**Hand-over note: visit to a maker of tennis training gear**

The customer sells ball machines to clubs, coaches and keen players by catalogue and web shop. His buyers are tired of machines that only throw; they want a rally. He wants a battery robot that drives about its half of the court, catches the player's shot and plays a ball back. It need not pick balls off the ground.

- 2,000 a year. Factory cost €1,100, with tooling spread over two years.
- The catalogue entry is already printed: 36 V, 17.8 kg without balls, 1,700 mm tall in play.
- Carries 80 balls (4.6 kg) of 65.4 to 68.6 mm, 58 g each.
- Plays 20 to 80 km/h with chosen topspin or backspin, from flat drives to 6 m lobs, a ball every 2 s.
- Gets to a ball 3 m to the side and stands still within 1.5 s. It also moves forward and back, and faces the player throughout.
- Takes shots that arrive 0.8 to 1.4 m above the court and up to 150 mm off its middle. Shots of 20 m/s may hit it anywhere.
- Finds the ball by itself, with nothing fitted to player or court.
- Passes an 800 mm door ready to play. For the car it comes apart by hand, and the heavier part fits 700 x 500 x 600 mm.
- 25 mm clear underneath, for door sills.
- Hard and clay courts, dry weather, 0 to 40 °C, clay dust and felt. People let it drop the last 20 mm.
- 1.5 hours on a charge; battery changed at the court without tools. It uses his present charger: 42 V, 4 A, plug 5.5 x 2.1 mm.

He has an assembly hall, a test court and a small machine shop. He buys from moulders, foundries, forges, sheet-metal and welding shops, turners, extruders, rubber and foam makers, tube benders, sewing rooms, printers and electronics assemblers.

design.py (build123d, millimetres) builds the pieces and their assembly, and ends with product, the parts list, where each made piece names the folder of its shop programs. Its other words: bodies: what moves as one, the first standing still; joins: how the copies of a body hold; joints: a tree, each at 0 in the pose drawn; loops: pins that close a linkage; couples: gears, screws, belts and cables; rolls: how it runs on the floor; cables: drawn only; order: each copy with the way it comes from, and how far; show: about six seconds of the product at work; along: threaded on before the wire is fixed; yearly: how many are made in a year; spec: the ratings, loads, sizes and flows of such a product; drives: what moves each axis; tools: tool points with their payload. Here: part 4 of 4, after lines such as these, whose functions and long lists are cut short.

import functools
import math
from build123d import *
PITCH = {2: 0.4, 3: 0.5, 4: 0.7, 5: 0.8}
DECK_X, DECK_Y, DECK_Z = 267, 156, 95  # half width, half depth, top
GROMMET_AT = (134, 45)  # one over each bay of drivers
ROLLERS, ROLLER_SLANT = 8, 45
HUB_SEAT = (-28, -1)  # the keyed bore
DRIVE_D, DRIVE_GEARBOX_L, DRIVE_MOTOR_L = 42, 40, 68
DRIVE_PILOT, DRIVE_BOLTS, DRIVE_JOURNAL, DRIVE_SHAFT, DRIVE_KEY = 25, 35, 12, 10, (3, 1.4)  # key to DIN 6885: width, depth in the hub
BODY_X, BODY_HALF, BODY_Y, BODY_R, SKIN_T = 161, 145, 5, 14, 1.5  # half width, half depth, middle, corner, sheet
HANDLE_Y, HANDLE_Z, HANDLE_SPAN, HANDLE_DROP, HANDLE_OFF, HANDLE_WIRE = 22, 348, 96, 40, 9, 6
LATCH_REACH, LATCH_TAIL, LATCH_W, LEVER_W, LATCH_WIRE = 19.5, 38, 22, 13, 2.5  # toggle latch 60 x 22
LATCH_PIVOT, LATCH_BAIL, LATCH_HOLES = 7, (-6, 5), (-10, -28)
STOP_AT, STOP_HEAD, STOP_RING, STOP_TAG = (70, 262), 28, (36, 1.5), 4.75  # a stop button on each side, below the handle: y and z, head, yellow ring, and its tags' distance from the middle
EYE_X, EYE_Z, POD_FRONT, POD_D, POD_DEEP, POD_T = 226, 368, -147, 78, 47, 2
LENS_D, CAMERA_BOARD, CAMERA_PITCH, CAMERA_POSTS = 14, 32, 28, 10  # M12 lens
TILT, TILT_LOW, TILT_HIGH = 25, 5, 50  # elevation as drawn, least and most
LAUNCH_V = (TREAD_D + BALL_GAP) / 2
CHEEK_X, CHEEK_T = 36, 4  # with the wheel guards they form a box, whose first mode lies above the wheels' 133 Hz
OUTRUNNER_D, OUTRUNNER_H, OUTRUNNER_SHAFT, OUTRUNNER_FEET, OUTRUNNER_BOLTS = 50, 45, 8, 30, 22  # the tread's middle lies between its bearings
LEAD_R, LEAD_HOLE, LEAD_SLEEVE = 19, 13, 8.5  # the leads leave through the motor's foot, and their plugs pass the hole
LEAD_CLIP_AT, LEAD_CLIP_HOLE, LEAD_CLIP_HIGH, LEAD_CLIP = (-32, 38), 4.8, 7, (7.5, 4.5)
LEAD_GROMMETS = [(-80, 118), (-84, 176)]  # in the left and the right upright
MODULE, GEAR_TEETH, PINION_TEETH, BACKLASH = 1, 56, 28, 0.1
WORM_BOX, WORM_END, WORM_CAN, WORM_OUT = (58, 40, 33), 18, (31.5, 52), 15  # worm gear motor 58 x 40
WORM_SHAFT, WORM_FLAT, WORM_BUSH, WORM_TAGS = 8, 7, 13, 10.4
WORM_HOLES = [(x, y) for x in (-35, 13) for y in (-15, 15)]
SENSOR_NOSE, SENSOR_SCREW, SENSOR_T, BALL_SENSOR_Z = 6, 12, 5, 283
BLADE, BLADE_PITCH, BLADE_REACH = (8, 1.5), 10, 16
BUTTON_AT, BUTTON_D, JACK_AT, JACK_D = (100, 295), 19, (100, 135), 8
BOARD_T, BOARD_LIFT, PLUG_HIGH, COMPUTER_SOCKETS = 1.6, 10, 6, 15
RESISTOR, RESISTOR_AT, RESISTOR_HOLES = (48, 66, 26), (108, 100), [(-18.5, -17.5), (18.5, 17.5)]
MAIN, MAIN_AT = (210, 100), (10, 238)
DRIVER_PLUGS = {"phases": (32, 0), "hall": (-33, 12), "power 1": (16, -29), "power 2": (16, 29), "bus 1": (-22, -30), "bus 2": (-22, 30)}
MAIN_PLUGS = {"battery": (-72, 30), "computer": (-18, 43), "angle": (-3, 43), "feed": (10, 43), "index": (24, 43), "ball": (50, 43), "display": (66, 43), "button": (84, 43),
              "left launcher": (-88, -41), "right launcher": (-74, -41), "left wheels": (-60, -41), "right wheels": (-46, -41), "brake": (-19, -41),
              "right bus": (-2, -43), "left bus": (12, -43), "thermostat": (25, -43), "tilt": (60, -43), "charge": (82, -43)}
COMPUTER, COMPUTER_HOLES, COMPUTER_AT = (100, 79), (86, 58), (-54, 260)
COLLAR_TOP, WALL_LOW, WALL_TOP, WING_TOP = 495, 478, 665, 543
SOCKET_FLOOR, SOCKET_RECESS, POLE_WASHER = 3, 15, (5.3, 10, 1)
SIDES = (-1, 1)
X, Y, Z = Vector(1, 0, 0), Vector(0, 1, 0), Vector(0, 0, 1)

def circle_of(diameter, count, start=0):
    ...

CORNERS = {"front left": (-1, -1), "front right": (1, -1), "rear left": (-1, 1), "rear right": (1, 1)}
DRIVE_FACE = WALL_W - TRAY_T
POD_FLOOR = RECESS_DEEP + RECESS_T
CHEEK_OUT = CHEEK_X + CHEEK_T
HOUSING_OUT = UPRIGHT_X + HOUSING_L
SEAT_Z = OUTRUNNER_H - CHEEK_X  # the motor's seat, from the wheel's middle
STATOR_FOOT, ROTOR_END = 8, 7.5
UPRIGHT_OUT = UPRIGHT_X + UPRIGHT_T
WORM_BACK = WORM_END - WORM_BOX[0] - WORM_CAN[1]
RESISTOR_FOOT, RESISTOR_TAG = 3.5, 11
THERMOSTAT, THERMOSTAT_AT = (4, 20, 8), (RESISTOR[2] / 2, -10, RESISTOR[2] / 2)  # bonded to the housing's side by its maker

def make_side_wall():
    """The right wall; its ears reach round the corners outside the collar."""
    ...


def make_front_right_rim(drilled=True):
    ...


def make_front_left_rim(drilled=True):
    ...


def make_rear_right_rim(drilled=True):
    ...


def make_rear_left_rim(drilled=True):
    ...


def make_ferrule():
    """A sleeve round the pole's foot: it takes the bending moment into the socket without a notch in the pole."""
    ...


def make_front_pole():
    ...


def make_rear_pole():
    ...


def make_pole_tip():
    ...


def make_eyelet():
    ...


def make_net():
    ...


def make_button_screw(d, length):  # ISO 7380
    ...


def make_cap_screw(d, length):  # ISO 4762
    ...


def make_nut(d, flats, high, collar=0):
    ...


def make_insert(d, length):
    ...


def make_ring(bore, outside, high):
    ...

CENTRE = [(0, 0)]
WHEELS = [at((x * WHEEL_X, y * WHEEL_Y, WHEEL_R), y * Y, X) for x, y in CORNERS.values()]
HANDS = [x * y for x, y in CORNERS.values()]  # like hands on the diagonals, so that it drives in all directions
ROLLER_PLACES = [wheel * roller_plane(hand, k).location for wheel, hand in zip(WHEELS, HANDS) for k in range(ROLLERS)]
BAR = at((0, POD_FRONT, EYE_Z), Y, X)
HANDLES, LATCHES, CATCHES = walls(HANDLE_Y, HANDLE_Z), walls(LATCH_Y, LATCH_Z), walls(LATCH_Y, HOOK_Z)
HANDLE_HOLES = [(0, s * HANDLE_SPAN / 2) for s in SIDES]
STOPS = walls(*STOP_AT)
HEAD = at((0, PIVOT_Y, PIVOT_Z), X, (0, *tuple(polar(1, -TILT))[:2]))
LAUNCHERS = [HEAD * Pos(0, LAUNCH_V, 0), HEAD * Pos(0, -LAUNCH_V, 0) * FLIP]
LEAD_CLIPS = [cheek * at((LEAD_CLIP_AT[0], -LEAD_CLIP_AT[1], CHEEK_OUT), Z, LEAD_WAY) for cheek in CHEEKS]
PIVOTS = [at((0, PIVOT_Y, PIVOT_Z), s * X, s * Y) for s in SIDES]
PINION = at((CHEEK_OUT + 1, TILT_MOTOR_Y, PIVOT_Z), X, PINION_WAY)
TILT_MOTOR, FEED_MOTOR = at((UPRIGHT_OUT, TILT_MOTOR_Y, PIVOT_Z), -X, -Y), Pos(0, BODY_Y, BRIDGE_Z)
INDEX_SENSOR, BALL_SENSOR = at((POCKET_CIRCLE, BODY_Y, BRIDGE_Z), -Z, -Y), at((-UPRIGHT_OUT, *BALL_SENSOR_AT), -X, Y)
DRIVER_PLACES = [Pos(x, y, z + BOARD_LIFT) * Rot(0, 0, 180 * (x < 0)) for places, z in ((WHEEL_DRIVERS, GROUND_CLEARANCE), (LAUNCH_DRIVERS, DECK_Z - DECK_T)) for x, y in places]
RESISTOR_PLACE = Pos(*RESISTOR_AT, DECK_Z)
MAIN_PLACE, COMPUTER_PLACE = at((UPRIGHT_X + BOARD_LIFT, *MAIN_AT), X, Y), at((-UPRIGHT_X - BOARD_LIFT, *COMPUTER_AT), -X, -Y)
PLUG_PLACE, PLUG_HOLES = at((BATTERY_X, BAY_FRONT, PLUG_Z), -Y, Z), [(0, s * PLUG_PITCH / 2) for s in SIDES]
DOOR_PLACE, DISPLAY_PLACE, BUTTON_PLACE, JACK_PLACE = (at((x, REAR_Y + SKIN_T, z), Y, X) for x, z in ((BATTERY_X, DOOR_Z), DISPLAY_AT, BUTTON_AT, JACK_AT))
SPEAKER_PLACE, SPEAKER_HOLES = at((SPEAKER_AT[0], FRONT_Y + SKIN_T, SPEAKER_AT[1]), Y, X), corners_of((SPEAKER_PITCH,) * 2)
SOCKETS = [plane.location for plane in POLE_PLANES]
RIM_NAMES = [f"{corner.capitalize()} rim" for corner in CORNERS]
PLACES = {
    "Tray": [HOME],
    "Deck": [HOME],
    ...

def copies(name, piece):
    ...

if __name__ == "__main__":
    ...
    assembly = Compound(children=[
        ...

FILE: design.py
        *copies("Side wall", make_side_wall()),  # Side wall
        *copies("Wall nut", make_nut(4, 7, 3.2, 1.8)),  # Wall nut
        *copies("Wall screw", make_button_screw(4, 12)),  # Wall screw

        *copies("Middle wall nut", make_nut(3, 5.5, 2.4, 1.6)),  # Middle wall nut
        *copies("Middle wall screw", make_button_screw(3, 8)),  # Middle wall screw
        *copies("Front left rim", make_front_left_rim()),  # Front left rim
        *copies("Front right rim", make_front_right_rim()),  # Front right rim
        *copies("Rear left rim", make_rear_left_rim()),  # Rear left rim
        *copies("Rear right rim", make_rear_right_rim()),  # Rear right rim
        *copies("Rim insert", make_insert(4, 4)),  # Rim insert
        *copies("Rim screw", make_button_screw(4, 6)),  # Rim screw
        *copies("Lug screw", make_button_screw(3, 16)),  # Lug screw
        *copies("Lug nut", make_nut(3, 5.5, 2.4, 1.6)),  # Lug nut
        *copies("Ferrule", make_ferrule()),  # Ferrule
        *copies("Pole washer", make_ring(*POLE_WASHER)),  # Pole washer
        *copies("Pole screw", make_cap_screw(5, 20)),  # Pole screw
        *copies("Front pole", make_front_pole()),  # Front pole
        *copies("Rear pole", make_rear_pole()),  # Rear pole
        *copies("Pole tip", make_pole_tip()),  # Pole tip
        *copies("Net", make_net()),  # Net
        *copies("Net eyelet", make_eyelet()),  # Net eyelet
    ])


# ---------------------------------------------------------------- the product

GRAPHITE, GREEN, ANODISED = "#3a3d42", "#86cc3c", "black anodised aluminium"
SHEET, ALLOY, STRONG, EXTRUDED, DIE_CAST = "aluminium 5052-H32", "aluminium 6061-T6", "aluminium 7075-T6", "aluminium 6063-T6", "aluminium A380"


def made(folder, material, finish, **more):
    return {"folder": folder, "material": material, "finish": finish, **more}


def bought(name, material, finish, grams, **more):
    return {"bought": name, "material": material, "finish": finish, "grams": grams, **more}


def tapped(d, points, z0, z1):
    return [{"male": False, "d": d, "pitch": PITCH[d], "from": [*point, z0], "to": [*point, z1]} for point in points]


def stud(d, pitch, z0, z1):
    return [{"male": True, "d": d, "pitch": pitch, "from": [0, 0, z0], "to": [0, 0, z1]}]


STANDARD = {
    "ISO10642 M5x16": ["Post screw"], "ISO10642 M4x10": ["Foot screw", "Bulkhead screw"], "ISO4762 M4x90": ["Tie screw"], "ISO4762 M5x20": ["Pole screw"],
    "ISO7380 M3x5": ["Latch screw"], "ISO7380 M3x6": ["Catch screw", "Driver screw", "Main board screw", "Computer screw"],
    "ISO7380 M3x8": ["Star screw", "Liner screw", "Speaker screw", "Plug screw", "Display screw", "Index sensor screw", "Cover screw", "Middle wall screw"],
    "ISO7380 M3x10": ["Rotor screw", "Ball sensor screw"], "ISO7380 M3x12": ["Trunnion screw", "Housing screw"], "ISO7380 M3x16": ["Angle sensor screw", "Lug screw"],
    "ISO7380 M4x6": ["Rim screw"], "ISO7380 M4x8": ["Deck screw", "Shell screw", "Panel screw", "Gearbox screw", "Resistor screw", "Bay screw"],
    "ISO7380 M4x10": ["Motor screw", "Hub screw", "Handle screw", "Stator screw", "Bridge screw", "Bowl screw"], "ISO7380 M4x12": ["Bar screw", "Guard screw", "Wall screw"], "ISO7380 M5x10": ["Carousel screw"],
    "ISO4026 M3x5": ["Pinion set screw"], "ISO4026 M4x5": ["Feed set screw"],
    "ISO4762 M2x6": ["Camera screw"], "TAPPING 2.2x9.5": ["Ring screw"], "TAPPING 2.9x9.5": ["Leaf screw"], "INSERT M4x4": ["Rim insert"],
    "ISO4032 M3": ["Speaker nut"], "ISO10511 M3": ["Lug nut", "Middle wall nut"], "ISO10511 M4": ["Tie nut", "Wall nut"], "ISO4035 M8x1": ["Jack nut"], "ISO7089 M5": ["Pole washer"], "DIN6799 3.2": ["Pin clip"], "ISO2338 3x8": ["Star dowel"],
    "CLINCH M3": ["Liner nut", "Housing nut", "Ball sensor nut", "Plug nut", "Door nut", "Display nut", "Catch nut"],
    "CLINCH M4": ["Bulkhead nut", "Resistor nut", "Panel nut", "Buffer nut", "Foot nut", "Bridge nut", "Bowl nut"],
    "STANDOFF M3x10": ["Driver standoff", "Main board standoff", "Computer standoff"], "STANDOFF M4x16": ["Bay standoff"],
    "BEARING 6900": ["Pivot bearing inner ring", "Pivot bearing outer ring"],
    "JACK 5.5x2.1": ["Charging jack"],
    "MAGNET 6x2.5": ["Magnet", "Index magnet"],  # the angle sensor's is magnetised across its diameter
}
DRIVE_MOTOR = "brushless planetary gear motor 42 mm, 36 V 150 W, 900 rpm, Hall sensors, keyed shaft 10 mm in two ball bearings, 300 N radial, 120 N axial"
PLAIN_BUSH = "flanged plain bush 4 x 5.5 x 6, flange 9.5, self-lubricating PEEK compound, 150 MPa at rest, 1.5 m/s and 3.5 in short runs, pv 1.3 MPa m/s"
BRAKE_RESISTOR = "wirewound brake resistor 2 ohm 100 W in an aluminium housing, with a thermostat that opens at 90 C, gold contacts"
BLADE_PLUG = "panel-mount blade connector for battery packs, 60 A"
LAUNCH_MOTOR = "brushless outrunner motor 5045, 36 V 250 W, 270 rpm/V, Hall sensors, shaft 8 mm in two 608 bearings"
WORM_MOTOR = "worm gear motor 12 V 10 rpm, 3.5 N m, 58 x 40, shaft 8 mm"
HANDLE, LATCH, BUTTON = "folding handle 96 mm, stainless wire 6 mm", "toggle latch 60 x 22 with tapped base M3, sprung wire bail, 500 N", "panel push button 19 mm, latching, flush, 5 A"
STOP = "panel stop button 19 mm, red mushroom head 28 mm on a yellow ring, latches when pushed, turn to release, contact forced open, 5 A at 42 V DC"
NET = "knotted polyethylene ball netting, 40 mm mesh, sewn up with roof, damping curtain, eyeleted hems, rings, waist cord and ties"
PIECES = {
    "Tray": made("tray", SHEET, f"{GRAPHITE} paint"),
    "Deck": made("deck", SHEET, f"{GRAPHITE} paint"),
    "Long strip": made("long_strip", "PC", f"{GREEN} plastic"),
    "Short strip": made("short_strip", "PC", f"{GREEN} plastic"),
    "Bulkhead": made("bulkhead", SHEET, "aluminium"),
    "Post": made("post", ALLOY, "aluminium"),
    "Hub": made("hub", ALLOY, ANODISED),
    "Right-hand star": made("right_hand_star", DIE_CAST, f"{GRAPHITE} paint"),
    "Left-hand star": made("left_hand_star", DIE_CAST, f"{GRAPHITE} paint"),
    "Roller": made("roller", "rubber NR", "#262626 rubber"),
    "Roller core": made("roller_core", ALLOY, "aluminium"),
    "Roller pin": made("roller_pin", "stainless steel 420", "stainless steel"),
    "Hub cap": made("hub_cap", "PP", f"{GREEN} plastic"),
    "Shell": made("shell", SHEET, f"{GRAPHITE} paint"),
    "Handle plate": made("handle_plate", SHEET, "aluminium"),
    "Rear panel": made("rear_panel", SHEET, f"{GRAPHITE} paint"),
    "Liner": made("liner", "ASA", f"{GREEN} plastic"),
    "Camera bar": made("camera_bar", DIE_CAST, f"{GRAPHITE} paint"),
    "Lens ring": made("lens_ring", "ASA", f"{GREEN} plastic"),
    "Pod cover": made("pod_cover", "ASA", f"{GRAPHITE} plastic"),
    "Cheek": made("cheek", SHEET, "#1c1c1e paint"),
    "Rail": made("rail", SHEET, "#1c1c1e paint"),
    "Wheel guard": made("wheel_guard", EXTRUDED, "#1c1c1e paint"),
    "Short sleeve": made("short_sleeve", ALLOY, "aluminium"),
    "Middle sleeve": made("middle_sleeve", ALLOY, "aluminium"),
    "Long sleeve": made("long_sleeve", ALLOY, "aluminium"),
    "Launch wheel": made("launch_wheel", "free-cutting steel 11SMnPb30", "blackened steel"),
    "Tread": made("tread", "rubber NR", "black rubber"),
    "Trunnion": made("trunnion", STRONG, "aluminium"),
    "Tilt gear": made("tilt_gear", STRONG, "aluminium"),
    "Pivot housing": made("pivot_housing", ALLOY, "aluminium"),
    "Pinion": made("pinion", "steel C45", "zinc steel"),
    "Left upright": made("left_upright", SHEET, "#1c1c1e paint"),
    "Right upright": made("right_upright", SHEET, "#1c1c1e paint"),
    "Bridge": made("bridge", SHEET, "aluminium"),
    "Bowl": made("bowl", "ASA", f"{GREEN} plastic"),
    "Feed hub": made("feed_hub", ALLOY, "aluminium"),
    "Carousel": made("carousel", "ASA", f"{GRAPHITE} plastic"),
    "Stirrer": made("stirrer", "TPU", "black rubber"),
    "Guard leaf": made("guard_leaf", "stainless spring steel 301", "stainless steel"),
    "Driver board": made("driver_board", "FR4", "green"),
    "Main board": made("main_board", "FR4", "green"),
    "Battery bay": made("battery_bay", SHEET, "aluminium"),
    "Door": made("door", "ASA", f"{GRAPHITE} plastic"),
    "Collar": made("collar", ALLOY, f"{GRAPHITE} paint"),
    "End wall": made("end_wall", STRONG, f"{GRAPHITE} paint"),
    "Side wall": made("side_wall", SHEET, f"{GRAPHITE} paint"),
    **{name: made(name.lower().replace(" ", "_"), "PA6-GF30", f"{GRAPHITE} plastic") for name in RIM_NAMES},
    "Ferrule": made("ferrule", STRONG, "aluminium"),
    "Front pole": made("front_pole", STRONG, f"{GRAPHITE} paint"),
    "Rear pole": made("rear_pole", STRONG, f"{GRAPHITE} paint"),
    "Pole tip": made("pole_tip", ALLOY, ANODISED),
    "Drive motor": bought(DRIVE_MOTOR, "steel", "blackened steel", 690, threads=tapped(4, circle_of(DRIVE_BOLTS, 4, 45), DRIVE_FACE, DRIVE_FACE - 9)),
    "Drive shaft": bought(DRIVE_MOTOR, "steel", "steel", 25, threads=tapped(4, CENTRE, HUB_SEAT[1] - 0.4, HUB_SEAT[1] - 10.4)),
    "Launch stator": bought(LAUNCH_MOTOR, "steel", "copper", 175, threads=tapped(4, circle_of(OUTRUNNER_FEET, 4, 45), -CHEEK_X, STATOR_FOOT - CHEEK_X)),
    "Launch rotor": bought(LAUNCH_MOTOR, "steel", "blackened steel", 115, threads=tapped(3, circle_of(OUTRUNNER_BOLTS, 4), SEAT_Z, SEAT_Z - ROTOR_END)),
    "Worm gearbox": bought(WORM_MOTOR, "zinc alloy", "zinc alloy", 230, threads=tapped(4, WORM_HOLES, 0, -6)),
    "Worm motor": bought(WORM_MOTOR, "nickel steel", "nickel", 160),
    "Worm tags": bought(WORM_MOTOR, "brass", "brass", 0.22),
    "Worm shaft": bought(WORM_MOTOR, "steel", "steel", 18.7),
    "Battery": bought("lithium-ion battery pack 36 V 7 Ah, 40 A continuous and 70 A for 5 s, in a hard case, with protection board, thermistor and blade socket", "ABS", "black plastic", 1500),
    "Battery plug": bought(BLADE_PLUG, "PA6", "black plastic", 14.8),
    "Plug blade": bought(BLADE_PLUG, "brass", "brass", 2.6),
    "Bay pin": bought("self-clinching pilot pin 4 x 4.5", "stainless steel", "stainless steel", 0.45),
    "Brake resistor": bought(BRAKE_RESISTOR, "aluminium", "aluminium", 115),
    "Resistor thermostat": bought(BRAKE_RESISTOR, "ceramic", "white plastic", 2),
    "Computer": bought("vision computer module on its carrier, 12 V 15 W, Wi-Fi, Bluetooth and audio amplifier, with heat sink and fan", "FR4", "#26282b plastic", 170),
    "Camera": bought("4K camera module 32 x 32, M12 lens, 5 V 1 W", "FR4", "#141416 plastic", 18),
    "Window": bought("optical glass window 38 x 2, grey tint", "glass", "clear", 6),
    "Antenna": bought("adhesive Wi-Fi antenna 30 x 10, 2.4 and 5 GHz", "PET", "black plastic", 1),
    "Speaker": bought("loudspeaker 50 mm, 4 ohm 5 W, square frame, waterproof cone", "steel", "black plastic", 70),
    "Display": bought("panel-mount OLED status display 1.5 inch, 5 V", "ABS", "black plastic", 18),
    "Ball sensor": bought("reflective infrared sensor 5 V, range 50 mm", "ABS", "black plastic", 4),
    "Index sensor": bought("Hall switch 5 V, 5 mT, in a flanged case", "ABS", "black plastic", 4),
    "Angle sensor": bought("magnetic angle sensor 5 V, 12 bit, flange 46 mm", "PA6", "black plastic", 14),
    "Power button": bought(BUTTON, "stainless steel", "stainless steel", 18, threads=stud(BUTTON_D, 1, 0, -16)),
    "Stop button": bought(STOP, "PA6", "#c8201c plastic", 25, threads=stud(BUTTON_D, 1, 0, -16)),
    "Stop ring": bought(STOP, "PA6", "#f2c200 plastic", 1.2),
    "Button nut": bought("panel nut M19 x 1", "brass", "nickel", 3, threads=[{"male": False, "d": BUTTON_D, "pitch": 1, "from": [0, 0, 0], "to": [0, 0, 3]}]),
    "Thumb screw": bought("knurled thumb screw M3 x 8, with collar", "steel", "blackened steel", 4, threads=stud(3, 0.5, 0, -8)),
    "Buffer": bought("steel stop pin with a polyurethane jacket, 10 x 16.5, stud M4 x 6", "steel", "black rubber", 8, threads=stud(4, 0.7, 0, -6)),
    "Grommet": bought("push-in rubber grommet with a tapered barb, for a 20 mm hole in 1.5 mm sheet", "rubber", "black rubber", 2),
    "Lead grommet": bought("push-in rubber grommet with a tapered barb, for a 20 mm hole in 2.5 mm sheet", "rubber", "black rubber", 2),
    "Lead clip": bought("push-mount cable clip with a barbed stem, for a 4.8 mm hole in 4 mm sheet", "PA6", "black plastic", 0.4),
    "Wire saddle": bought("self-adhesive wire saddle, 48 x 25 inside", "PA6", "black plastic", 2.7),
    "Roller bush": bought(PLAIN_BUSH, "filled PEEK with solid lubricant", "black plastic", 0.15),
    "Roller shim": bought("shim ring 4 x 8 x 0.5, stainless, DIN 988", "stainless steel", "stainless steel", 0.15),
    **dict.fromkeys(("Hub washer", "Handle washer"), bought("large washer ISO 7093 M4", "steel", "zinc steel", 0.8)),
    "Thrust washer": bought("polymer thrust washer 8 x 18 x 1", "acetal (POM)", "grey plastic", 0.3),
    "Handle posts": bought(HANDLE, "stainless steel", "stainless steel", 24, threads=tapped(4, HANDLE_HOLES, 0, 5.5)),
    "Handle bail": bought(HANDLE, "stainless steel", "stainless steel", 38),
    "Handle grip": bought(HANDLE, "PVC", "black plastic", 6),
    "Latch base": bought(LATCH, "steel", "zinc steel", 5, threads=tapped(3, [(x, 0) for x in LATCH_HOLES], 0, 3.5)),
    "Latch lever": bought(LATCH, "steel", "zinc steel", 6.6),
    "Latch bail": bought(LATCH, "steel", "zinc steel", 6),
    "Catch": bought("catch plate for toggle latch 60, 20 wide, zinc steel, 600 N", "steel", "zinc steel", 2.5),
    "Net": bought(NET, "fabric", "black fabric", 300),
    "Net eyelet": bought(NET, "brass", "nickel", 0.5),
    **{name: {"bought": size, "finish": "stainless steel"} if size.startswith("ISO7380") else {"bought": size} for size, names in STANDARD.items() for name in names},
}


def each(name, part=0, parts=1):
    """The names of a piece's copies, or of one of so many equal shares of them."""
    count = len(PLACES[name]) // parts
    return [f"{name}-{k + 1}" for k in range(part * count, (part + 1) * count)]


def all_of(names, part=0, parts=1):
    return [copy for name in names for copy in each(name, part, parts)]


def place_of(copy):
    name, number = copy.rsplit("-", 1)
    return PLACES[name][int(number) - 1]


def listed(vector):
    return [round(v, 4) + 0 for v in vector]


def spot(place, *point):
    return listed((place * Pos(*point)).position)


def way(place, *direction):
    return listed((place * Pos(*direction)).position - place.position)


def joined(name, hosts, how):
    """Each copy of a piece joined to its host, in equal shares."""
    return [[copy, host, how] for k, host in enumerate(hosts) for copy in each(name, k, len(hosts))]


def stars(k):
    return each("Right-hand star" if HANDS[k] > 0 else "Left-hand star", HANDS[:k].count(HANDS[k]), 2)


def hinge(name, parent, place, point=(0, 0, 0), axis=(0, 0, 1), **more):
    return {"name": name, "type": "hinge", "on": parent, "moves": name, "at": spot(place, *point), "axis": way(place, *axis), **more}


HAND_SIDES = ("left", "right")
WHEEL_NAMES = [f"{corner} wheel" for corner in CORNERS]
LAUNCH_NAMES = ("upper launch wheel", "lower launch wheel")
UPRIGHTS = ["Left upright-1", "Right upright-1"]
BODIES = {
    "frame": ["Tray-1"],
    **{name: stars(k) + all_of(("Drive shaft", "Hub", "Star dowel", "Star screw", "Roller shim", "Roller pin", "Pin clip", "Hub washer", "Hub screw", "Hub cap"), k, 4) for k, name in enumerate(WHEEL_NAMES)},
    **{f"roller {k + 1}": all_of(("Roller", "Roller core", "Roller bush"), k, len(ROLLER_PLACES)) for k in range(len(ROLLER_PLACES))},
    "launch head": all_of(("Cheek", "Rail", "Wheel guard", "Guard screw", "Short sleeve", "Middle sleeve", "Long sleeve", "Tie screw", "Tie nut", "Lead clip", "Launch stator", "Stator screw", "Trunnion", "Tilt gear", "Trunnion screw", "Magnet", "Pivot bearing inner ring")),
    **{name: all_of(("Launch rotor", "Launch wheel", "Tread", "Rotor screw"), k, 2) for k, name in enumerate(LAUNCH_NAMES)},
    "pinion": ["Pinion-1", "Pinion set screw-1", "Worm shaft-1"],
    "carousel": all_of(("Carousel", "Index magnet", "Stirrer", "Carousel screw", "Feed hub", "Feed set screw")) + ["Worm shaft-2"],
    **{f"{side} handle bail": all_of(("Handle bail", "Handle grip"), k, 2) for k, side in enumerate(HAND_SIDES)},
    **{f"{side} {name.lower()}": each(name, k, 2) for name in ("Latch lever", "Latch bail") for k, side in enumerate(HAND_SIDES)},
}
JOINTS = [
    *[hinge(name, "frame", place, axis=(0, 0, y)) for name, place, (x, y) in zip(WHEEL_NAMES, WHEELS, CORNERS.values())],
    *[hinge(f"roller {k + 1}", WHEEL_NAMES[k // ROLLERS], place) for k, place in enumerate(ROLLER_PLACES)],
    hinge("launch head", "frame", HEAD, axis=(0, 0, -1), range=[TILT_LOW - TILT, TILT_HIGH - TILT]),
    hinge("pinion", "frame", PINION, axis=(0, 0, -1)),
    *[hinge(name, "launch head", place, axis=(0, 0, -1)) for name, place in zip(LAUNCH_NAMES, LAUNCHERS)],
    hinge("carousel", "frame", FEED_MOTOR),
    *[hinge(f"{side} handle bail", "frame", place, (0, 0, HANDLE_OFF), (0, 1, 0), range=[0, 90], holds_by="hand") for side, place in zip(HAND_SIDES, HANDLES)],
    *[hinge(f"{side} latch lever", "frame", place, (0, 0, LATCH_PIVOT), (0, 1, 0), range=[0, 130], holds_by="hand") for side, place in zip(HAND_SIDES, LATCHES)],  # shut, the bail holds it past centre
    *[hinge(f"{side} latch bail", f"{side} latch lever", place, (LATCH_BAIL[0], 0, LATCH_BAIL[1]), (0, -1, 0)) for side, place in zip(HAND_SIDES, LATCHES)],
]
JOINS = [
    *joined("Grommet", ["Deck-1"], "snap"), *joined("Lead grommet", UPRIGHTS, "snap"), *joined("Lead clip", each("Cheek"), "snap"), *joined("Wire saddle", ["Bridge-1"], "glue"),
    *joined("Long strip", ["Tray-1"], "glue"), *joined("Short strip", ["Deck-1"], "glue"), *joined("Bulkhead nut", each("Bulkhead"), "press"),
    *joined("Driver standoff", ["Tray-1", "Tray-1", "Deck-1"], "press"), *joined("Bay standoff", ["Deck-1"], "press"), *joined("Resistor nut", ["Deck-1"], "press"),
    *joined("Hub cap", each("Hub"), "snap"), *joined("Roller", each("Roller core"), "overmould"), *joined("Roller bush", each("Roller core"), "press"), *joined("Star dowel", each("Hub"), "press"),
    *[join for name in ("Panel nut", "Liner nut") for join in joined(name, ["Shell-1"], "press")],
    *joined("Door nut", ["Rear panel-1"], "press"), *joined("Display nut", ["Rear panel-1"], "press"), *joined("Plug nut", ["Battery bay-1"], "press"), *joined("Bay pin", ["Battery bay-1"], "press"),
    *joined("Antenna", ["Liner-1"], "glue"), *joined("Magnet", ["Trunnion-1"], "glue"), *joined("Tread", each("Launch wheel"), "overmould"),
    *joined("Pivot bearing outer ring", each("Pivot housing"), "press"),
    *[join for name in ("Housing nut", "Foot nut", "Bridge nut") for join in joined(name, UPRIGHTS, "press")],
    *[join for name in ("Buffer nut", "Ball sensor nut", "Computer standoff") for join in joined(name, UPRIGHTS[:1], "press")],
    *joined("Main board standoff", UPRIGHTS[1:], "press"), *joined("Bowl nut", ["Bridge-1"], "press"),
    *joined("Index magnet", ["Carousel-1"], "glue"), *joined("Stirrer", ["Carousel-1"], "glue"),
    *joined("Catch nut", ["Collar-1"], "press"),
    *joined("Rim insert", all_of(RIM_NAMES), "press"),  # melted in with a hot tip
    *[join for name in ("Ferrule", "Pole tip") for join in joined(name, all_of(("Front pole", "Rear pole")), "glue")],
    *[["Net-1", post, "tie"] for post in each("Pole tip") + each("Ferrule", 1, 2) + each("Side wall") + each("End wall", 1, 2)],
]


def put(names, direction=Z, travel=30, **more):
    return [{"put": [names] if isinstance(names, str) else names, "from": listed(direction), "travel": travel, **more}]


def fit(names, travel=20, sign=1, axis=(0, 0, 1)):
    """Steps that bring each copy in along its own axis; those from one side go together."""
    sides = {}
    for copy in each(names) if isinstance(names, str) else names:
        sides.setdefault(tuple(way(place_of(copy), *[sign * v for v in axis])), []).append(copy)
    return [step for side, together in sides.items() for step in put(together, side, travel)]


def aside(name, steps, direction=Z, travel=30, **more):
    """A group that is built on the bench, then put in."""
    return [{"group": name, "steps": steps}, *put(f"@{name}", direction, travel, **more)]


def first(*names):
    return [{"put": list(names)}]


def roller_steps(k):
    """The roller goes between its lugs with a shim at each end; then the pin is pushed through and clipped."""
    own, outward = lambda name: each(name, k, len(ROLLER_PLACES)), way(ROLLER_PLACES[k], 1, 0, 0)
    roller = first(*own("Roller core")) + fit(own("Roller"), 60) + fit(own("Roller bush"), 8)
    return aside(f"roller {k + 1}", roller, outward) + put(own("Roller shim"), outward) + fit(own("Roller pin"), 70, -1) + put(own("Pin clip"), outward, 15)


def wheel_steps(k):
    out, (outer, inner), own = Vector(way(WHEELS[k], 0, 0, 1)), stars(k), lambda name: each(name, k, 4)
    wheel = first(*own("Hub")) + fit(own("Star dowel"), 10) + put(outer, out) + put(inner, -out) + fit(own("Star screw")) + [step for i in range(ROLLERS) for step in roller_steps(ROLLERS * k + i)]
    motor = [{"put": own("Drive motor") + own("Drive shaft"), "path": [listed(-out * 40), [0, 0, 70]]}] + fit(own("Motor screw"))
    return motor + aside(WHEEL_NAMES[k], wheel, out, 40) + fit(own("Hub washer"), 30) + fit(own("Hub screw"), 40) + fit(own("Hub cap"))


def driver_steps(*thirds):
    """Four of the drivers stand in the tray, and the last two on the deck."""
    own = lambda name: [copy for k in thirds for copy in each(name, k, 3)]
    return fit(own("Driver standoff"), 15, -1) + fit(own("Driver board"), 70) + fit(own("Driver screw"))


def launcher_steps(k, out):
    own = lambda name: each(name, k, 2)
    motor = first(*own("Launch stator"), *own("Launch rotor")) + aside(f"tyred wheel {k + 1}", first(*own("Launch wheel")) + fit(own("Tread"), 40), -out, 40) + fit(own("Rotor screw"))
    return first(*own("Cheek")) + fit(own("Lead clip")) + put(("Trunnion-1", "Tilt gear-1")[k], out) + fit(own("Trunnion screw")) + aside(LAUNCH_NAMES[k], motor, -out) + fit(own("Stator screw"))


def upright_steps(k):
    return first(UPRIGHTS[k]) + [step for name in ("Housing nut", "Foot nut", "Bridge nut") for step in fit(each(name, k, 2), 5)] + fit(each("Lead grommet", k, 2))


def housing_steps(k, out):
    return aside(f"{HAND_SIDES[k]} pivot", first(f"Pivot housing-{k + 1}") + put(all_of(("Pivot bearing inner ring", "Pivot bearing outer ring"), k, 2), -out), out)


def pod_steps(k):
    own = lambda name: each(name, k, 2)
    return put(own("Window"), -Y) + put(own("Lens ring"), -Y) + fit(own("Ring screw"), 45) + put(own("Camera"), Y, 45) + fit(own("Camera screw"), 35)


def rim_steps(k):
    x, y = list(CORNERS.values())[k]
    return aside(RIM_NAMES[k].lower(), first(*each(RIM_NAMES[k])) + fit(each("Rim insert", k, 4), 10), Vector(x, y, 0).normalized())


def pole_steps(k):
    pole, up = all_of(("Front pole", "Rear pole"))[k], Vector(way(SOCKETS[k], 0, 0, 1))
    return aside(f"pole {k + 1}", first(pole) + put(f"Ferrule-{k + 1}", -up, 50) + put(f"Pole tip-{k + 1}", up), up, 45) + fit([f"Pole washer-{k + 1}"]) + fit([f"Pole screw-{k + 1}"], 35)


WORM_UNIT = ("Worm gearbox", "Worm motor", "Worm tags", "Worm shaft")
HEAD_STEPS = [
    *launcher_steps(0, -X), *put("Magnet-1", -X), *fit("Tie screw", 95), *put(each("Wheel guard"), X, 90), *fit(each("Guard screw", 0, 2)), *put(each("Long sleeve") + each("Short sleeve", 0, 2), X, 90),
    *put("Rail-1", X, 80), *put(each("Middle sleeve"), X, 75), *put("Rail-2", X, 40), *put(each("Short sleeve", 1, 2), X),
    *aside("right cheek", launcher_steps(1, X), X, 70), *fit(each("Guard screw", 1, 2)), *fit("Tie nut"),
]
CORE_STEPS = [
    *aside("head", HEAD_STEPS),
    *aside("right upright", upright_steps(1) + fit("Main board standoff", 15) + put(all_of(WORM_UNIT, 0, 2), X) + fit(each("Gearbox screw", 0, 2)) + put("Pinion-1", -X) + fit("Pinion set screw", 8), X, 40),
    *aside("left upright", upright_steps(0) + fit("Computer standoff", 15) + fit("Buffer nut", 5) + fit("Ball sensor nut", 5) + fit("Buffer") + fit("Ball sensor") + fit("Ball sensor screw"), -X, 40),
    *housing_steps(0, -X), *housing_steps(1, X), *fit("Housing screw"), *fit("Angle sensor"), *fit("Angle sensor screw"),
    *aside("bridge", first("Bridge-1") + fit("Bowl nut", 5) + put(all_of(WORM_UNIT, 1, 2), -Z) + fit(each("Gearbox screw", 1, 2)) + fit("Index sensor") + fit("Index sensor screw") + put(each("Wire saddle"), -Z), Z, 40), *fit("Bridge screw"),
    *fit("Main board"), *fit("Main board screw"), *fit("Computer"), *fit("Computer screw"),
]
SHELL_STEPS = [
    *first("Shell-1"), *fit("Panel nut", 5), *fit("Liner nut", 5), *fit("Speaker"), *fit("Speaker screw"), *fit("Speaker nut", 40),
    *[step for k, s in enumerate(SIDES) for step in put(all_of(("Handle posts", "Handle bail", "Handle grip"), k, 2), s * X)], *fit("Handle plate"), *fit("Handle washer"), *fit("Handle screw"),
    *[step for k, s in enumerate(SIDES) for step in put(all_of(("Stop button", "Stop ring"), k, 2), s * X, 40)], *fit(["Button nut-2", "Button nut-3"], 40),
]
HOPPER_STEPS = [
    *first("Collar-1"), *fit("Catch nut", 5), *fit("Catch"), *fit("Catch screw"), *[step for k in range(4) for step in rim_steps(k)], *fit("Rim screw"), *fit("Lug screw"), *fit("Lug nut"),
    *put(each("End wall"), Z, 60), *put(each("Side wall")), *fit("Wall screw"), *fit("Middle wall screw"), *fit("Wall nut"), *fit("Middle wall nut"), *[step for k in range(4) for step in pole_steps(k)],
]
DECK_STEPS = [
    *first("Deck-1"), *fit("Bay standoff", 20, -1), *fit("Resistor nut", 5), *driver_steps(2), *put(all_of(("Brake resistor", "Resistor thermostat"))), *fit("Resistor screw"), *fit("Grommet"), *fit("Short strip", axis=(1, 0, 0)),
]
ORDER = [
    *first("Tray-1"), *fit("Long strip"), *driver_steps(0, 1), *[step for k in range(4) for step in wheel_steps(k)],
    *[step for k, side in enumerate(HAND_SIDES) for step in aside(f"{side} bulkhead", first(f"Bulkhead-{k + 1}") + fit(each("Bulkhead nut", k, 2), 5), Z, 70)], *fit("Bulkhead screw"),
    *aside("deck", DECK_STEPS, Z, 70), *fit("Deck screw"), *fit("Post", 70), *fit("Post screw"), *aside("core", CORE_STEPS, Z, 300), *fit("Foot screw"),
    *aside("bay", first("Battery bay-1") + fit("Bay pin", 8, -1) + fit("Plug nut", 5) + put(all_of(("Battery plug", "Plug blade")), -Y) + fit("Plug screw"), Y, 160), *fit("Bay screw", 12),
    *aside("shell", SHELL_STEPS, Z, 300), *fit("Shell screw"), *aside("liner", first("Liner-1") + fit("Antenna"), -Y, 100), *fit("Liner screw"),
    *aside("camera bar", first("Camera bar-1") + pod_steps(0) + pod_steps(1), -Y, 50), *fit("Bar screw"), *fit("Pod cover", 30), *fit("Cover screw", 35),
    *[step for k, s in enumerate(SIDES) for step in put(all_of(("Latch base", "Latch lever", "Latch bail"), k, 2), s * X)], *fit("Latch screw"),
    *put("Bowl-1", Z, 90), *fit("Bowl screw"), *fit("Thrust washer"), *fit("Feed hub"), *fit("Feed set screw", 8),
    *aside("carousel", first("Carousel-1") + fit("Index magnet", 5, -1) + fit("Stirrer"), Z, 110), *fit("Carousel screw"), *fit("Guard leaf"), *fit("Leaf screw"),
    *aside("rear panel", first("Rear panel-1") + fit("Door nut", 5) + fit("Display nut", 5) + fit("Display") + fit("Display screw") + fit("Power button", 40) + fit(["Button nut-1"], 40) + fit("Charging jack") + fit("Jack nut"), Y, 45), *fit("Panel screw"),
    *put("Battery-1", Y, 160), *fit("Door"), *fit("Thumb screw"),
    *aside("hopper", HOPPER_STEPS, Z, 110, aside={bail: [12 * s, 0, 0] for bail, s in zip(each("Latch bail"), SIDES)}),
    {"put": all_of(("Net", "Net eyelet")), "in_place": "tied"},
]


def end(place, *point, out=(0, 0, 1), body="frame"):
    """A cable's end on a piece, and the way in which it leaves."""
    return body, Vector(spot(place, *point)), Vector(way(place, *out))


def cable(d, start, via, finish, colour="black", shift=(0, 0, 0), ends=None):
    """A cable from one end to the other; a point on its way lies on the frame unless it names a body."""
    moves = ends or (shift, shift)
    middle = [[p[0], listed(Vector(p[1]) + shift)] if isinstance(p[0], str) else ["frame", listed(Vector(p) + shift)] for p in via]
    return [{"d": d, "finish": f"{colour} rubber", "through": [[start[0], listed(start[1] + moves[0]), listed(start[2])], *middle, [finish[0], listed(finish[1] + moves[1]), listed(-finish[2])]]}]


def pair(d, start, via, finish, apart, at_start, at_finish):
    """A red and a black lead side by side; apart, at_start and at_finish point from the middle to the red one."""
    return [lead for colour, s in (("red", 1), ("black", -1)) for lead in cable(d, start, via, finish, colour, Vector(apart) * s, (Vector(at_start) * s, Vector(at_finish) * s))]


def main(name):
    return end(MAIN_PLACE, *MAIN_PLUGS[name], BOARD_T + PLUG_HIGH)


def driver(k, name):
    return end(DRIVER_PLACES[k], *DRIVER_PLUGS[name], BOARD_T + PLUG_HIGH)


def computer(k):
    return end(COMPUTER_PLACE, COMPUTER_SOCKETS * (k - 2), 9 - COMPUTER[1] / 2, BOARD_T + 8)


def worm(place):
    return end(place, WORM_BACK - 8, 0, -WORM_BOX[2] / 2, out=(-1, 0, 0))


def stop(k, tag):
    """The upper (1) or lower (-1) tag of the left (0) or right (1) stop button."""
    return end(STOPS[k], tag * STOP_TAG, 0, -37, out=(0, 0, -1))


def driver_links(a, b):
    """Power and CAN bus from one driver board to the next."""
    links = []
    for name, high in (("power", 64), ("bus", 60)):
        start, finish = driver(a, f"{name} 2"), driver(b, f"{name} 1")
        top = [(start[1].X, (start[1].Y + finish[1].Y) / 2, high)]
        side = (-2.5 * math.copysign(1, start[1].X), 0, 0)
        links += pair(3.4, start, top, finish, side, side, side) if name == "power" else cable(3, start, top, finish, "grey")
    return links


def wheel_leads(k):
    x, y = list(CORNERS.values())[k]
    tail, hall = lambda dz: end(WHEELS[k], 0, y * dz, DRIVE_FACE - DRIVE_GEARBOX_L - DRIVE_MOTOR_L, out=(0, 0, -1)), driver(k, "hall")
    return (cable(5, tail(5), [(x * 222, y * 22, 54), (x * 194, y * 24, 64), (x * 164, y * 41, 72)], driver(k, "phases"))
            + cable(3, tail(-5), [(x * 220, y * 28, 68), (x * 170, y * 28, 84), (x * 116, y * 30, 82), (x * 91, hall[1].Y, 68)], hall, "grey"))


def wheel_feed(s, power_via, bus_via):
    """Power from the main board and the bus from that side's launch driver, through the deck's grommet to the rear wheel driver."""
    k, (x, y), side = (s + 1) // 2, GROMMET_AT, (-2.5 * s, 0, 0)
    down = lambda dx, dy: [(s * (x + dx), y + dy, z) for z in (DECK_Z + 14, DECK_Z - 6)]
    power = pair(3.4, main(f"{HAND_SIDES[k]} wheels"), [*power_via, *down(1, 2), (s * 136, 64, 70)], driver(2 + k, f"power {1 + k}"), (-1.8 * s, 1.8 * (s < 0), 0), (0, -2.5, 0), side)
    return power + cable(3, driver(4 + k, f"bus {1 + k}"), [*bus_via, *down(-2, -4), (s * 106, 68, 70)], driver(2 + k, f"bus {1 + k}"), "grey")


def launch_leads(k, loop, onward):
    """From the motor's foot through the cheek to a clip on it, in a slack loop to the upright's grommet, and on to that side's driver on the deck."""
    s, clip, (y, z), leads = SIDES[k], LEAD_CLIPS[k], LEAD_GROMMETS[k], []
    run = math.hypot(LEAD_CLIP_AT[0] + LEAD_R, LAUNCH_V - LEAD_CLIP_AT[1])
    for d, plug, colour, aside in ((4, "phases", "black", -1.4), (2.5, "hall", "grey", 2.1)):
        start = end(clip, -run, aside, -CHEEK_T / 2, body="launch head")
        held = [("launch head", spot(clip, x, aside, high)) for x, high in ((3.5 - run, LEAD_CLIP_HIGH), (12 - run, LEAD_CLIP_HIGH + 3), (0, LEAD_CLIP_HIGH))]
        slack = [(s * (CHEEK_OUT + LEAD_CLIP_HIGH + 1), u + aside, v) for u, v in loop] + [(s * (UPRIGHT_OUT + 2), y + aside, z)]
        leads += cable(d, start, held + slack + onward[plug], driver(4 + k, plug), colour)
    return leads


def brake_lead(s, via):
    tag = end(RESISTOR_PLACE, 0, s * (RESISTOR[1] / 2 + RESISTOR_TAG - 2), RESISTOR[2] / 2 + 1.5)
    return cable(2.6, tag, via, main("brake"), "red" if s < 0 else "black", ends=((0, 0, 0), (0, 2.5 * s, 0)))


def camera_lead(s, via, socket):
    start = end(BAR, s * EYE_X, 0, POD_FLOOR + CAMERA_POSTS + BOARD_T + 4)
    return cable(3, start, [(s * 214, -108, EYE_Z), (s * 185, -122, EYE_Z), (s * 158, -129, EYE_Z), (s * 138, -124, 362), *via], computer(socket))

# Rails
#   36 V (30 to 42 V), 36 A rated and 66 A for 2 s: the battery, by its 60 A plug, leads of 6 mm2 and an XT90, through the main board's 40 A fuse.
#      The charging jack takes an outside charger (42 V, 4 A) and feeds the battery through a fuse and a diode.
#   36 V for the motors, 34 A rated and 64 A peak: through two 100 V transistors, whose controller ramps the drivers' capacitors up and opens on a short. Four outlets, each an XT30 behind a 15 A fuse:
#      the two wheels of a side (10 A, 20 A peak) or one launch motor (7 A, 12 A peak). Above 45 V a chopper, which this rail feeds itself, puts the braking energy into the 2 ohm resistor (22 A, 1 kW).
#      The RUN line passes through that resistor's thermostat: if the chopper sticks on, it opens at 90 C, the two transistors cut the battery off, and the controller latches the fault.
#   36 V switched, 3 A: through the power button and both stop buttons, in series, to the main board's converter. With any of them off, the RUN line of the bus falls: the transistors open, and the drivers, living on the braking energy, brake their motors to a stop.
#   12 V, 5 A: that converter, for the computer (1.3 A) and the two worm motors (1.2 A each, limited to 2 A).
#   5 V and 3.3 V, 0.2 A: regulators on the main board, for its controller, the display and the sensors; each driver board makes its own 12, 5 and 3.3 V.
# Loads
#   four wheel motors (5 A, 10 A peak) and two launch motors (7 A, 12 A peak): a driver board each, by a phase cable and a Hall cable; the drivers hang on one CAN bus with the RUN line
#   tilt and feed motors: the main board's two bridges, by a red and a black lead; their worms are their brakes
#   angle sensor, index sensor, ball sensor, the brake resistor's thermostat and display: inputs of the main board, a cable each
#   power button and both stop buttons: one loop of single leads, from the main board and back to it
#   two cameras, antenna and speaker: sockets of the computer, which carries its own fan
CABLES = [
    *pair(5, end(PLUG_PLACE, 0, 0, 10), [(-97, -30, 147), (-118, -52, 195), (-122, -61, 285), (-92, -61, 321), (0, -61, 322), (48, -61, 321), (68, -62, 305)],
          end(MAIN_PLACE, MAIN_PLUGS["battery"][0], MAIN[1] / 2 - 1, BOARD_T + 5, out=(0, 1, 0)), (-1, -2.7, 0), (-BLADE_PITCH / 2, 0, 0), (0, -5.5, 0)),
    *pair(3.4, main("right launcher"), [(100, -68, 190), (124, -86, 150)], driver(5, "power 1"), (-1.4, -1.4, 0), (0, -2.5, 0), (-2.5, 0, 0)),
    *pair(3.4, main("left launcher"), [(98, -78, 210), (104, -66, 285), (80, -60, 312), (0, -60, 313), (-84, -60, 311), (-110, -72, 280), (-128, -90, 170)], driver(4, "power 2"), (0.8, -1.8, 0), (0, -2.5, 0), (2.5, 0, 0)),
    *cable(3, main("right bus"), [(96, -4, 186), (102, -66, 160), (92, -90, 134)], driver(5, "bus 1"), "grey"),
    *cable(3, main("left bus"), [(100, 14, 208), (109, -38, 285), (80, -51, 313), (0, -51, 314), (-82, -51, 312), (-111, -60, 280), (-108, -90, 170)], driver(4, "bus 2"), "grey"),
    *wheel_feed(-1, [(106, -54, 206), (110, -50, 290), (76, -43, 320), (0, -43, 322), (-92, -43, 321), (-132, -20, 290), (-138, 36, 190)], [(-102, -30, 125), (-127, -6, 126), (-131, 28, 124)]),
    *wheel_feed(1, [(104, -30, 190), (130, 26, 150)], [(101, -24, 128), (126, 20, 126)]),
    *driver_links(2, 0), *driver_links(1, 3), *[lead for k in range(4) for lead in wheel_leads(k)],
    *launch_leads(0, [(-68, 183), (-92, 168), (-100, 145), (-90, 125)], {"phases": [(-76, -80, 124), (-108, -72, 140), (-142, -63, 132)], "hall": [(-67, -77, 124), (-75, -75, 126)]}),
    *launch_leads(1, [(-92, 142), (-108, 158), (-99, 174)], {"phases": [(84, -82, 170), (126, -68, 150), (142, -63, 130)], "hall": [(72, -78, 168), (79, -56, 136)]}),
    *brake_lead(-1, [(108, 54, 140), (106, 32, 174), (94, -4, 192)]), *brake_lead(1, [(113, 138, 125), (118, 110, 142), (112, 40, 174), (96, 2, 194)]),
    *pair(1.4, end(PLACES["Resistor thermostat"][0], THERMOSTAT[0] / 2, -THERMOSTAT[1] / 2, 0, out=(0, -1, 0)), [(123, 66, 116), (121, 56, 160), (98, 42, 192)], main("thermostat"), (0, 0.8, 0.8), (0, 0, 2), (0, -1, 0)),
    *pair(1.8, worm(TILT_MOTOR), [(80, 122, 156), (92, 106, 180), (90, 78, 192)], main("tilt"), (0, 0, 2), (0, 0, WORM_TAGS), (0, -2, 0)),
    *pair(1.8, worm(FEED_MOTOR), [(-114, -14, 314), (-96, -26, 312), (0, -26, 312), (60, -26, 310), (88, 6, 298)], main("feed"), (0, 0, 1.2), (0, WORM_TAGS, 0), (0, -2, 0)),
    *cable(3, end(INDEX_SENSOR, 0, 0, SENSOR_T), [(68, 12, 310), (88, 30, 296)], main("index"), "grey"),
    *cable(3, end(BALL_SENSOR, 0, 0, SENSOR_T), [(-78, 84, 288), (-72, 126, 298), (-40, 137, 300), (40, 137, 300), (74, 122, 304), (88, 68, 298)], main("ball"), "grey"),
    *cable(3, end(PIVOTS[0], 0, 0, HOUSING_OUT + 9), [(-84, -34, 160), (-108, -31, 208), (-108, -32, 292), (-76, -33, 307), (60, -33, 307), (86, -6, 296)], main("angle"), "grey"),
    *cable(4, computer(2), [(-99, -54, 240), (-100, -48, 294), (-70, -41, 310), (60, -41, 310), (88, -22, 297)], main("computer")),
    *camera_lead(-1, [(-138, -100, 320), (-136, -78, 250), (-100, -69, 230)], 3), *camera_lead(1, [(112, -84, 335), (84, -54, 322), (0, -51, 323), (-84, -51, 322), (-114, -42, 280), (-99, -39, 234)], 1),
    *cable(1.2, end(PLACES["Antenna"][0], 10, 0, 0.5), [(-14, -94, 312), (-40, -111, 314), (-66, -111, 312), (-100, -88, 304), (-130, -50, 284), (-100, -24, 234)], computer(0), "grey"),
    *cable(3, end(SPEAKER_PLACE, 0, 0, 28), [(-100, -94, 276), (-97, -86, 236)], computer(4)),
    *cable(3, end(DISPLAY_PLACE, 0, 0, -10, out=(0, 0, -1)), [(94, 120, 328), (94, 84, 298)], main("display"), "grey"),
    *cable(1.8, end(BUTTON_PLACE, -4.75, 0, -37, out=(0, 0, -1)), [(92, 100, 288)], main("button"), "red", ends=((0, 0, 0), (0, -2, 0))),
    *cable(1.8, end(BUTTON_PLACE, 4.75, 0, -37, out=(0, 0, -1)), [(107, 88, 281)], stop(1, 1)),
    *cable(1.8, stop(1, -1), [(106, 92, 258), (96, 122, 260), (50, 138, 262), (0, 139, 262), (-50, 138, 262), (-96, 122, 260), (-106, 92, 258)], stop(0, -1)),
    *cable(1.8, stop(0, 1), [(-106, 92, 268), (-96, 122, 270), (-50, 138, 272), (0, 139, 272), (50, 138, 272), (82, 128, 272), (88, 106, 274)], main("button"), ends=((0, 0, 0), (0, 2, 0))),
    *pair(1.8, end(JACK_PLACE, 0, 0, -13, out=(0, 0, -1)), [(100, 124, 150), (96, 100, 188)], main("charge"), (1.2, 0, 0), (1.5, 0, 0), (0, -2, 0)),
]

product = {
    "name": "Tennis rally robot",
    "yearly": 2000,
    "pieces": PIECES,
    "bodies": BODIES,
    "joins": JOINS,
    "joints": JOINTS,
    "loops": [{"between": ["frame", f"{side} latch bail"], "type": "slot", "along": [0, 0, 1], "at": spot(place, LATCH_REACH + LATCH_WIRE / 2, 0, LATCH_BAIL[1]), "axis": [0, 1, 0]} for side, place in zip(HAND_SIDES, LATCHES)],
    "couples": [{"follows": "pinion", "drive": "launch head", "ratio": -GEAR_TEETH / PINION_TEETH, "between": ["Pinion-1", "Tilt gear-1"]}],
    "drives": [
        *[{"joint": name, "by": [f"Drive motor-{k + 1}", f"Drive shaft-{k + 1}"], "rated": 1.4, "peak": 3, "speed": 5400} for k, name in enumerate(WHEEL_NAMES)],
        *[{"joint": name, "by": [f"Launch stator-{k + 1}", f"Launch rotor-{k + 1}"], "rated": 0.25, "peak": 0.42, "speed": 48000} for k, name in enumerate(LAUNCH_NAMES)],
        {"joint": "launch head", "by": ["Worm gearbox-1", "Worm shaft-1"], "rated": 6, "peak": 9, "speed": 30, "brake": True},
        {"joint": "carousel", "by": ["Worm gearbox-2", "Worm shaft-2"], "rated": 3.5, "peak": 5, "speed": 60, "brake": True},
    ],
    "rolls": {"along": [1, 0, 0], "wheels": [[name, *each("Roller", k, 4)] for k, name in enumerate(WHEEL_NAMES)]},  # the mecanum wheels also drive it along y and turn it
    "tools": [{"on": "Bowl-1", "at": [0, BODY_Y, WALL_LOW], "payload_kg": 4.6}],  # 80 balls
    "cables": CABLES,
    "order": ORDER,
    "show": [
        {"move": {"roll": 500, "launch head": TILT_HIGH - TILT}, "seconds": 1.5},
        {"move": {"carousel": 90, LAUNCH_NAMES[0]: 1440, LAUNCH_NAMES[1]: 1440}, "seconds": 1.5, "steady": True},
        {"move": {"roll": -300, "launch head": TILT_LOW - TILT}, "seconds": 2},
        {"move": {"carousel": 180, LAUNCH_NAMES[0]: 2880, LAUNCH_NAMES[1]: 2880}, "seconds": 1.5, "steady": True},
    ],
    "spec": {"grams": 17800, "size": [None, None, 1700], "volts": 36},
}
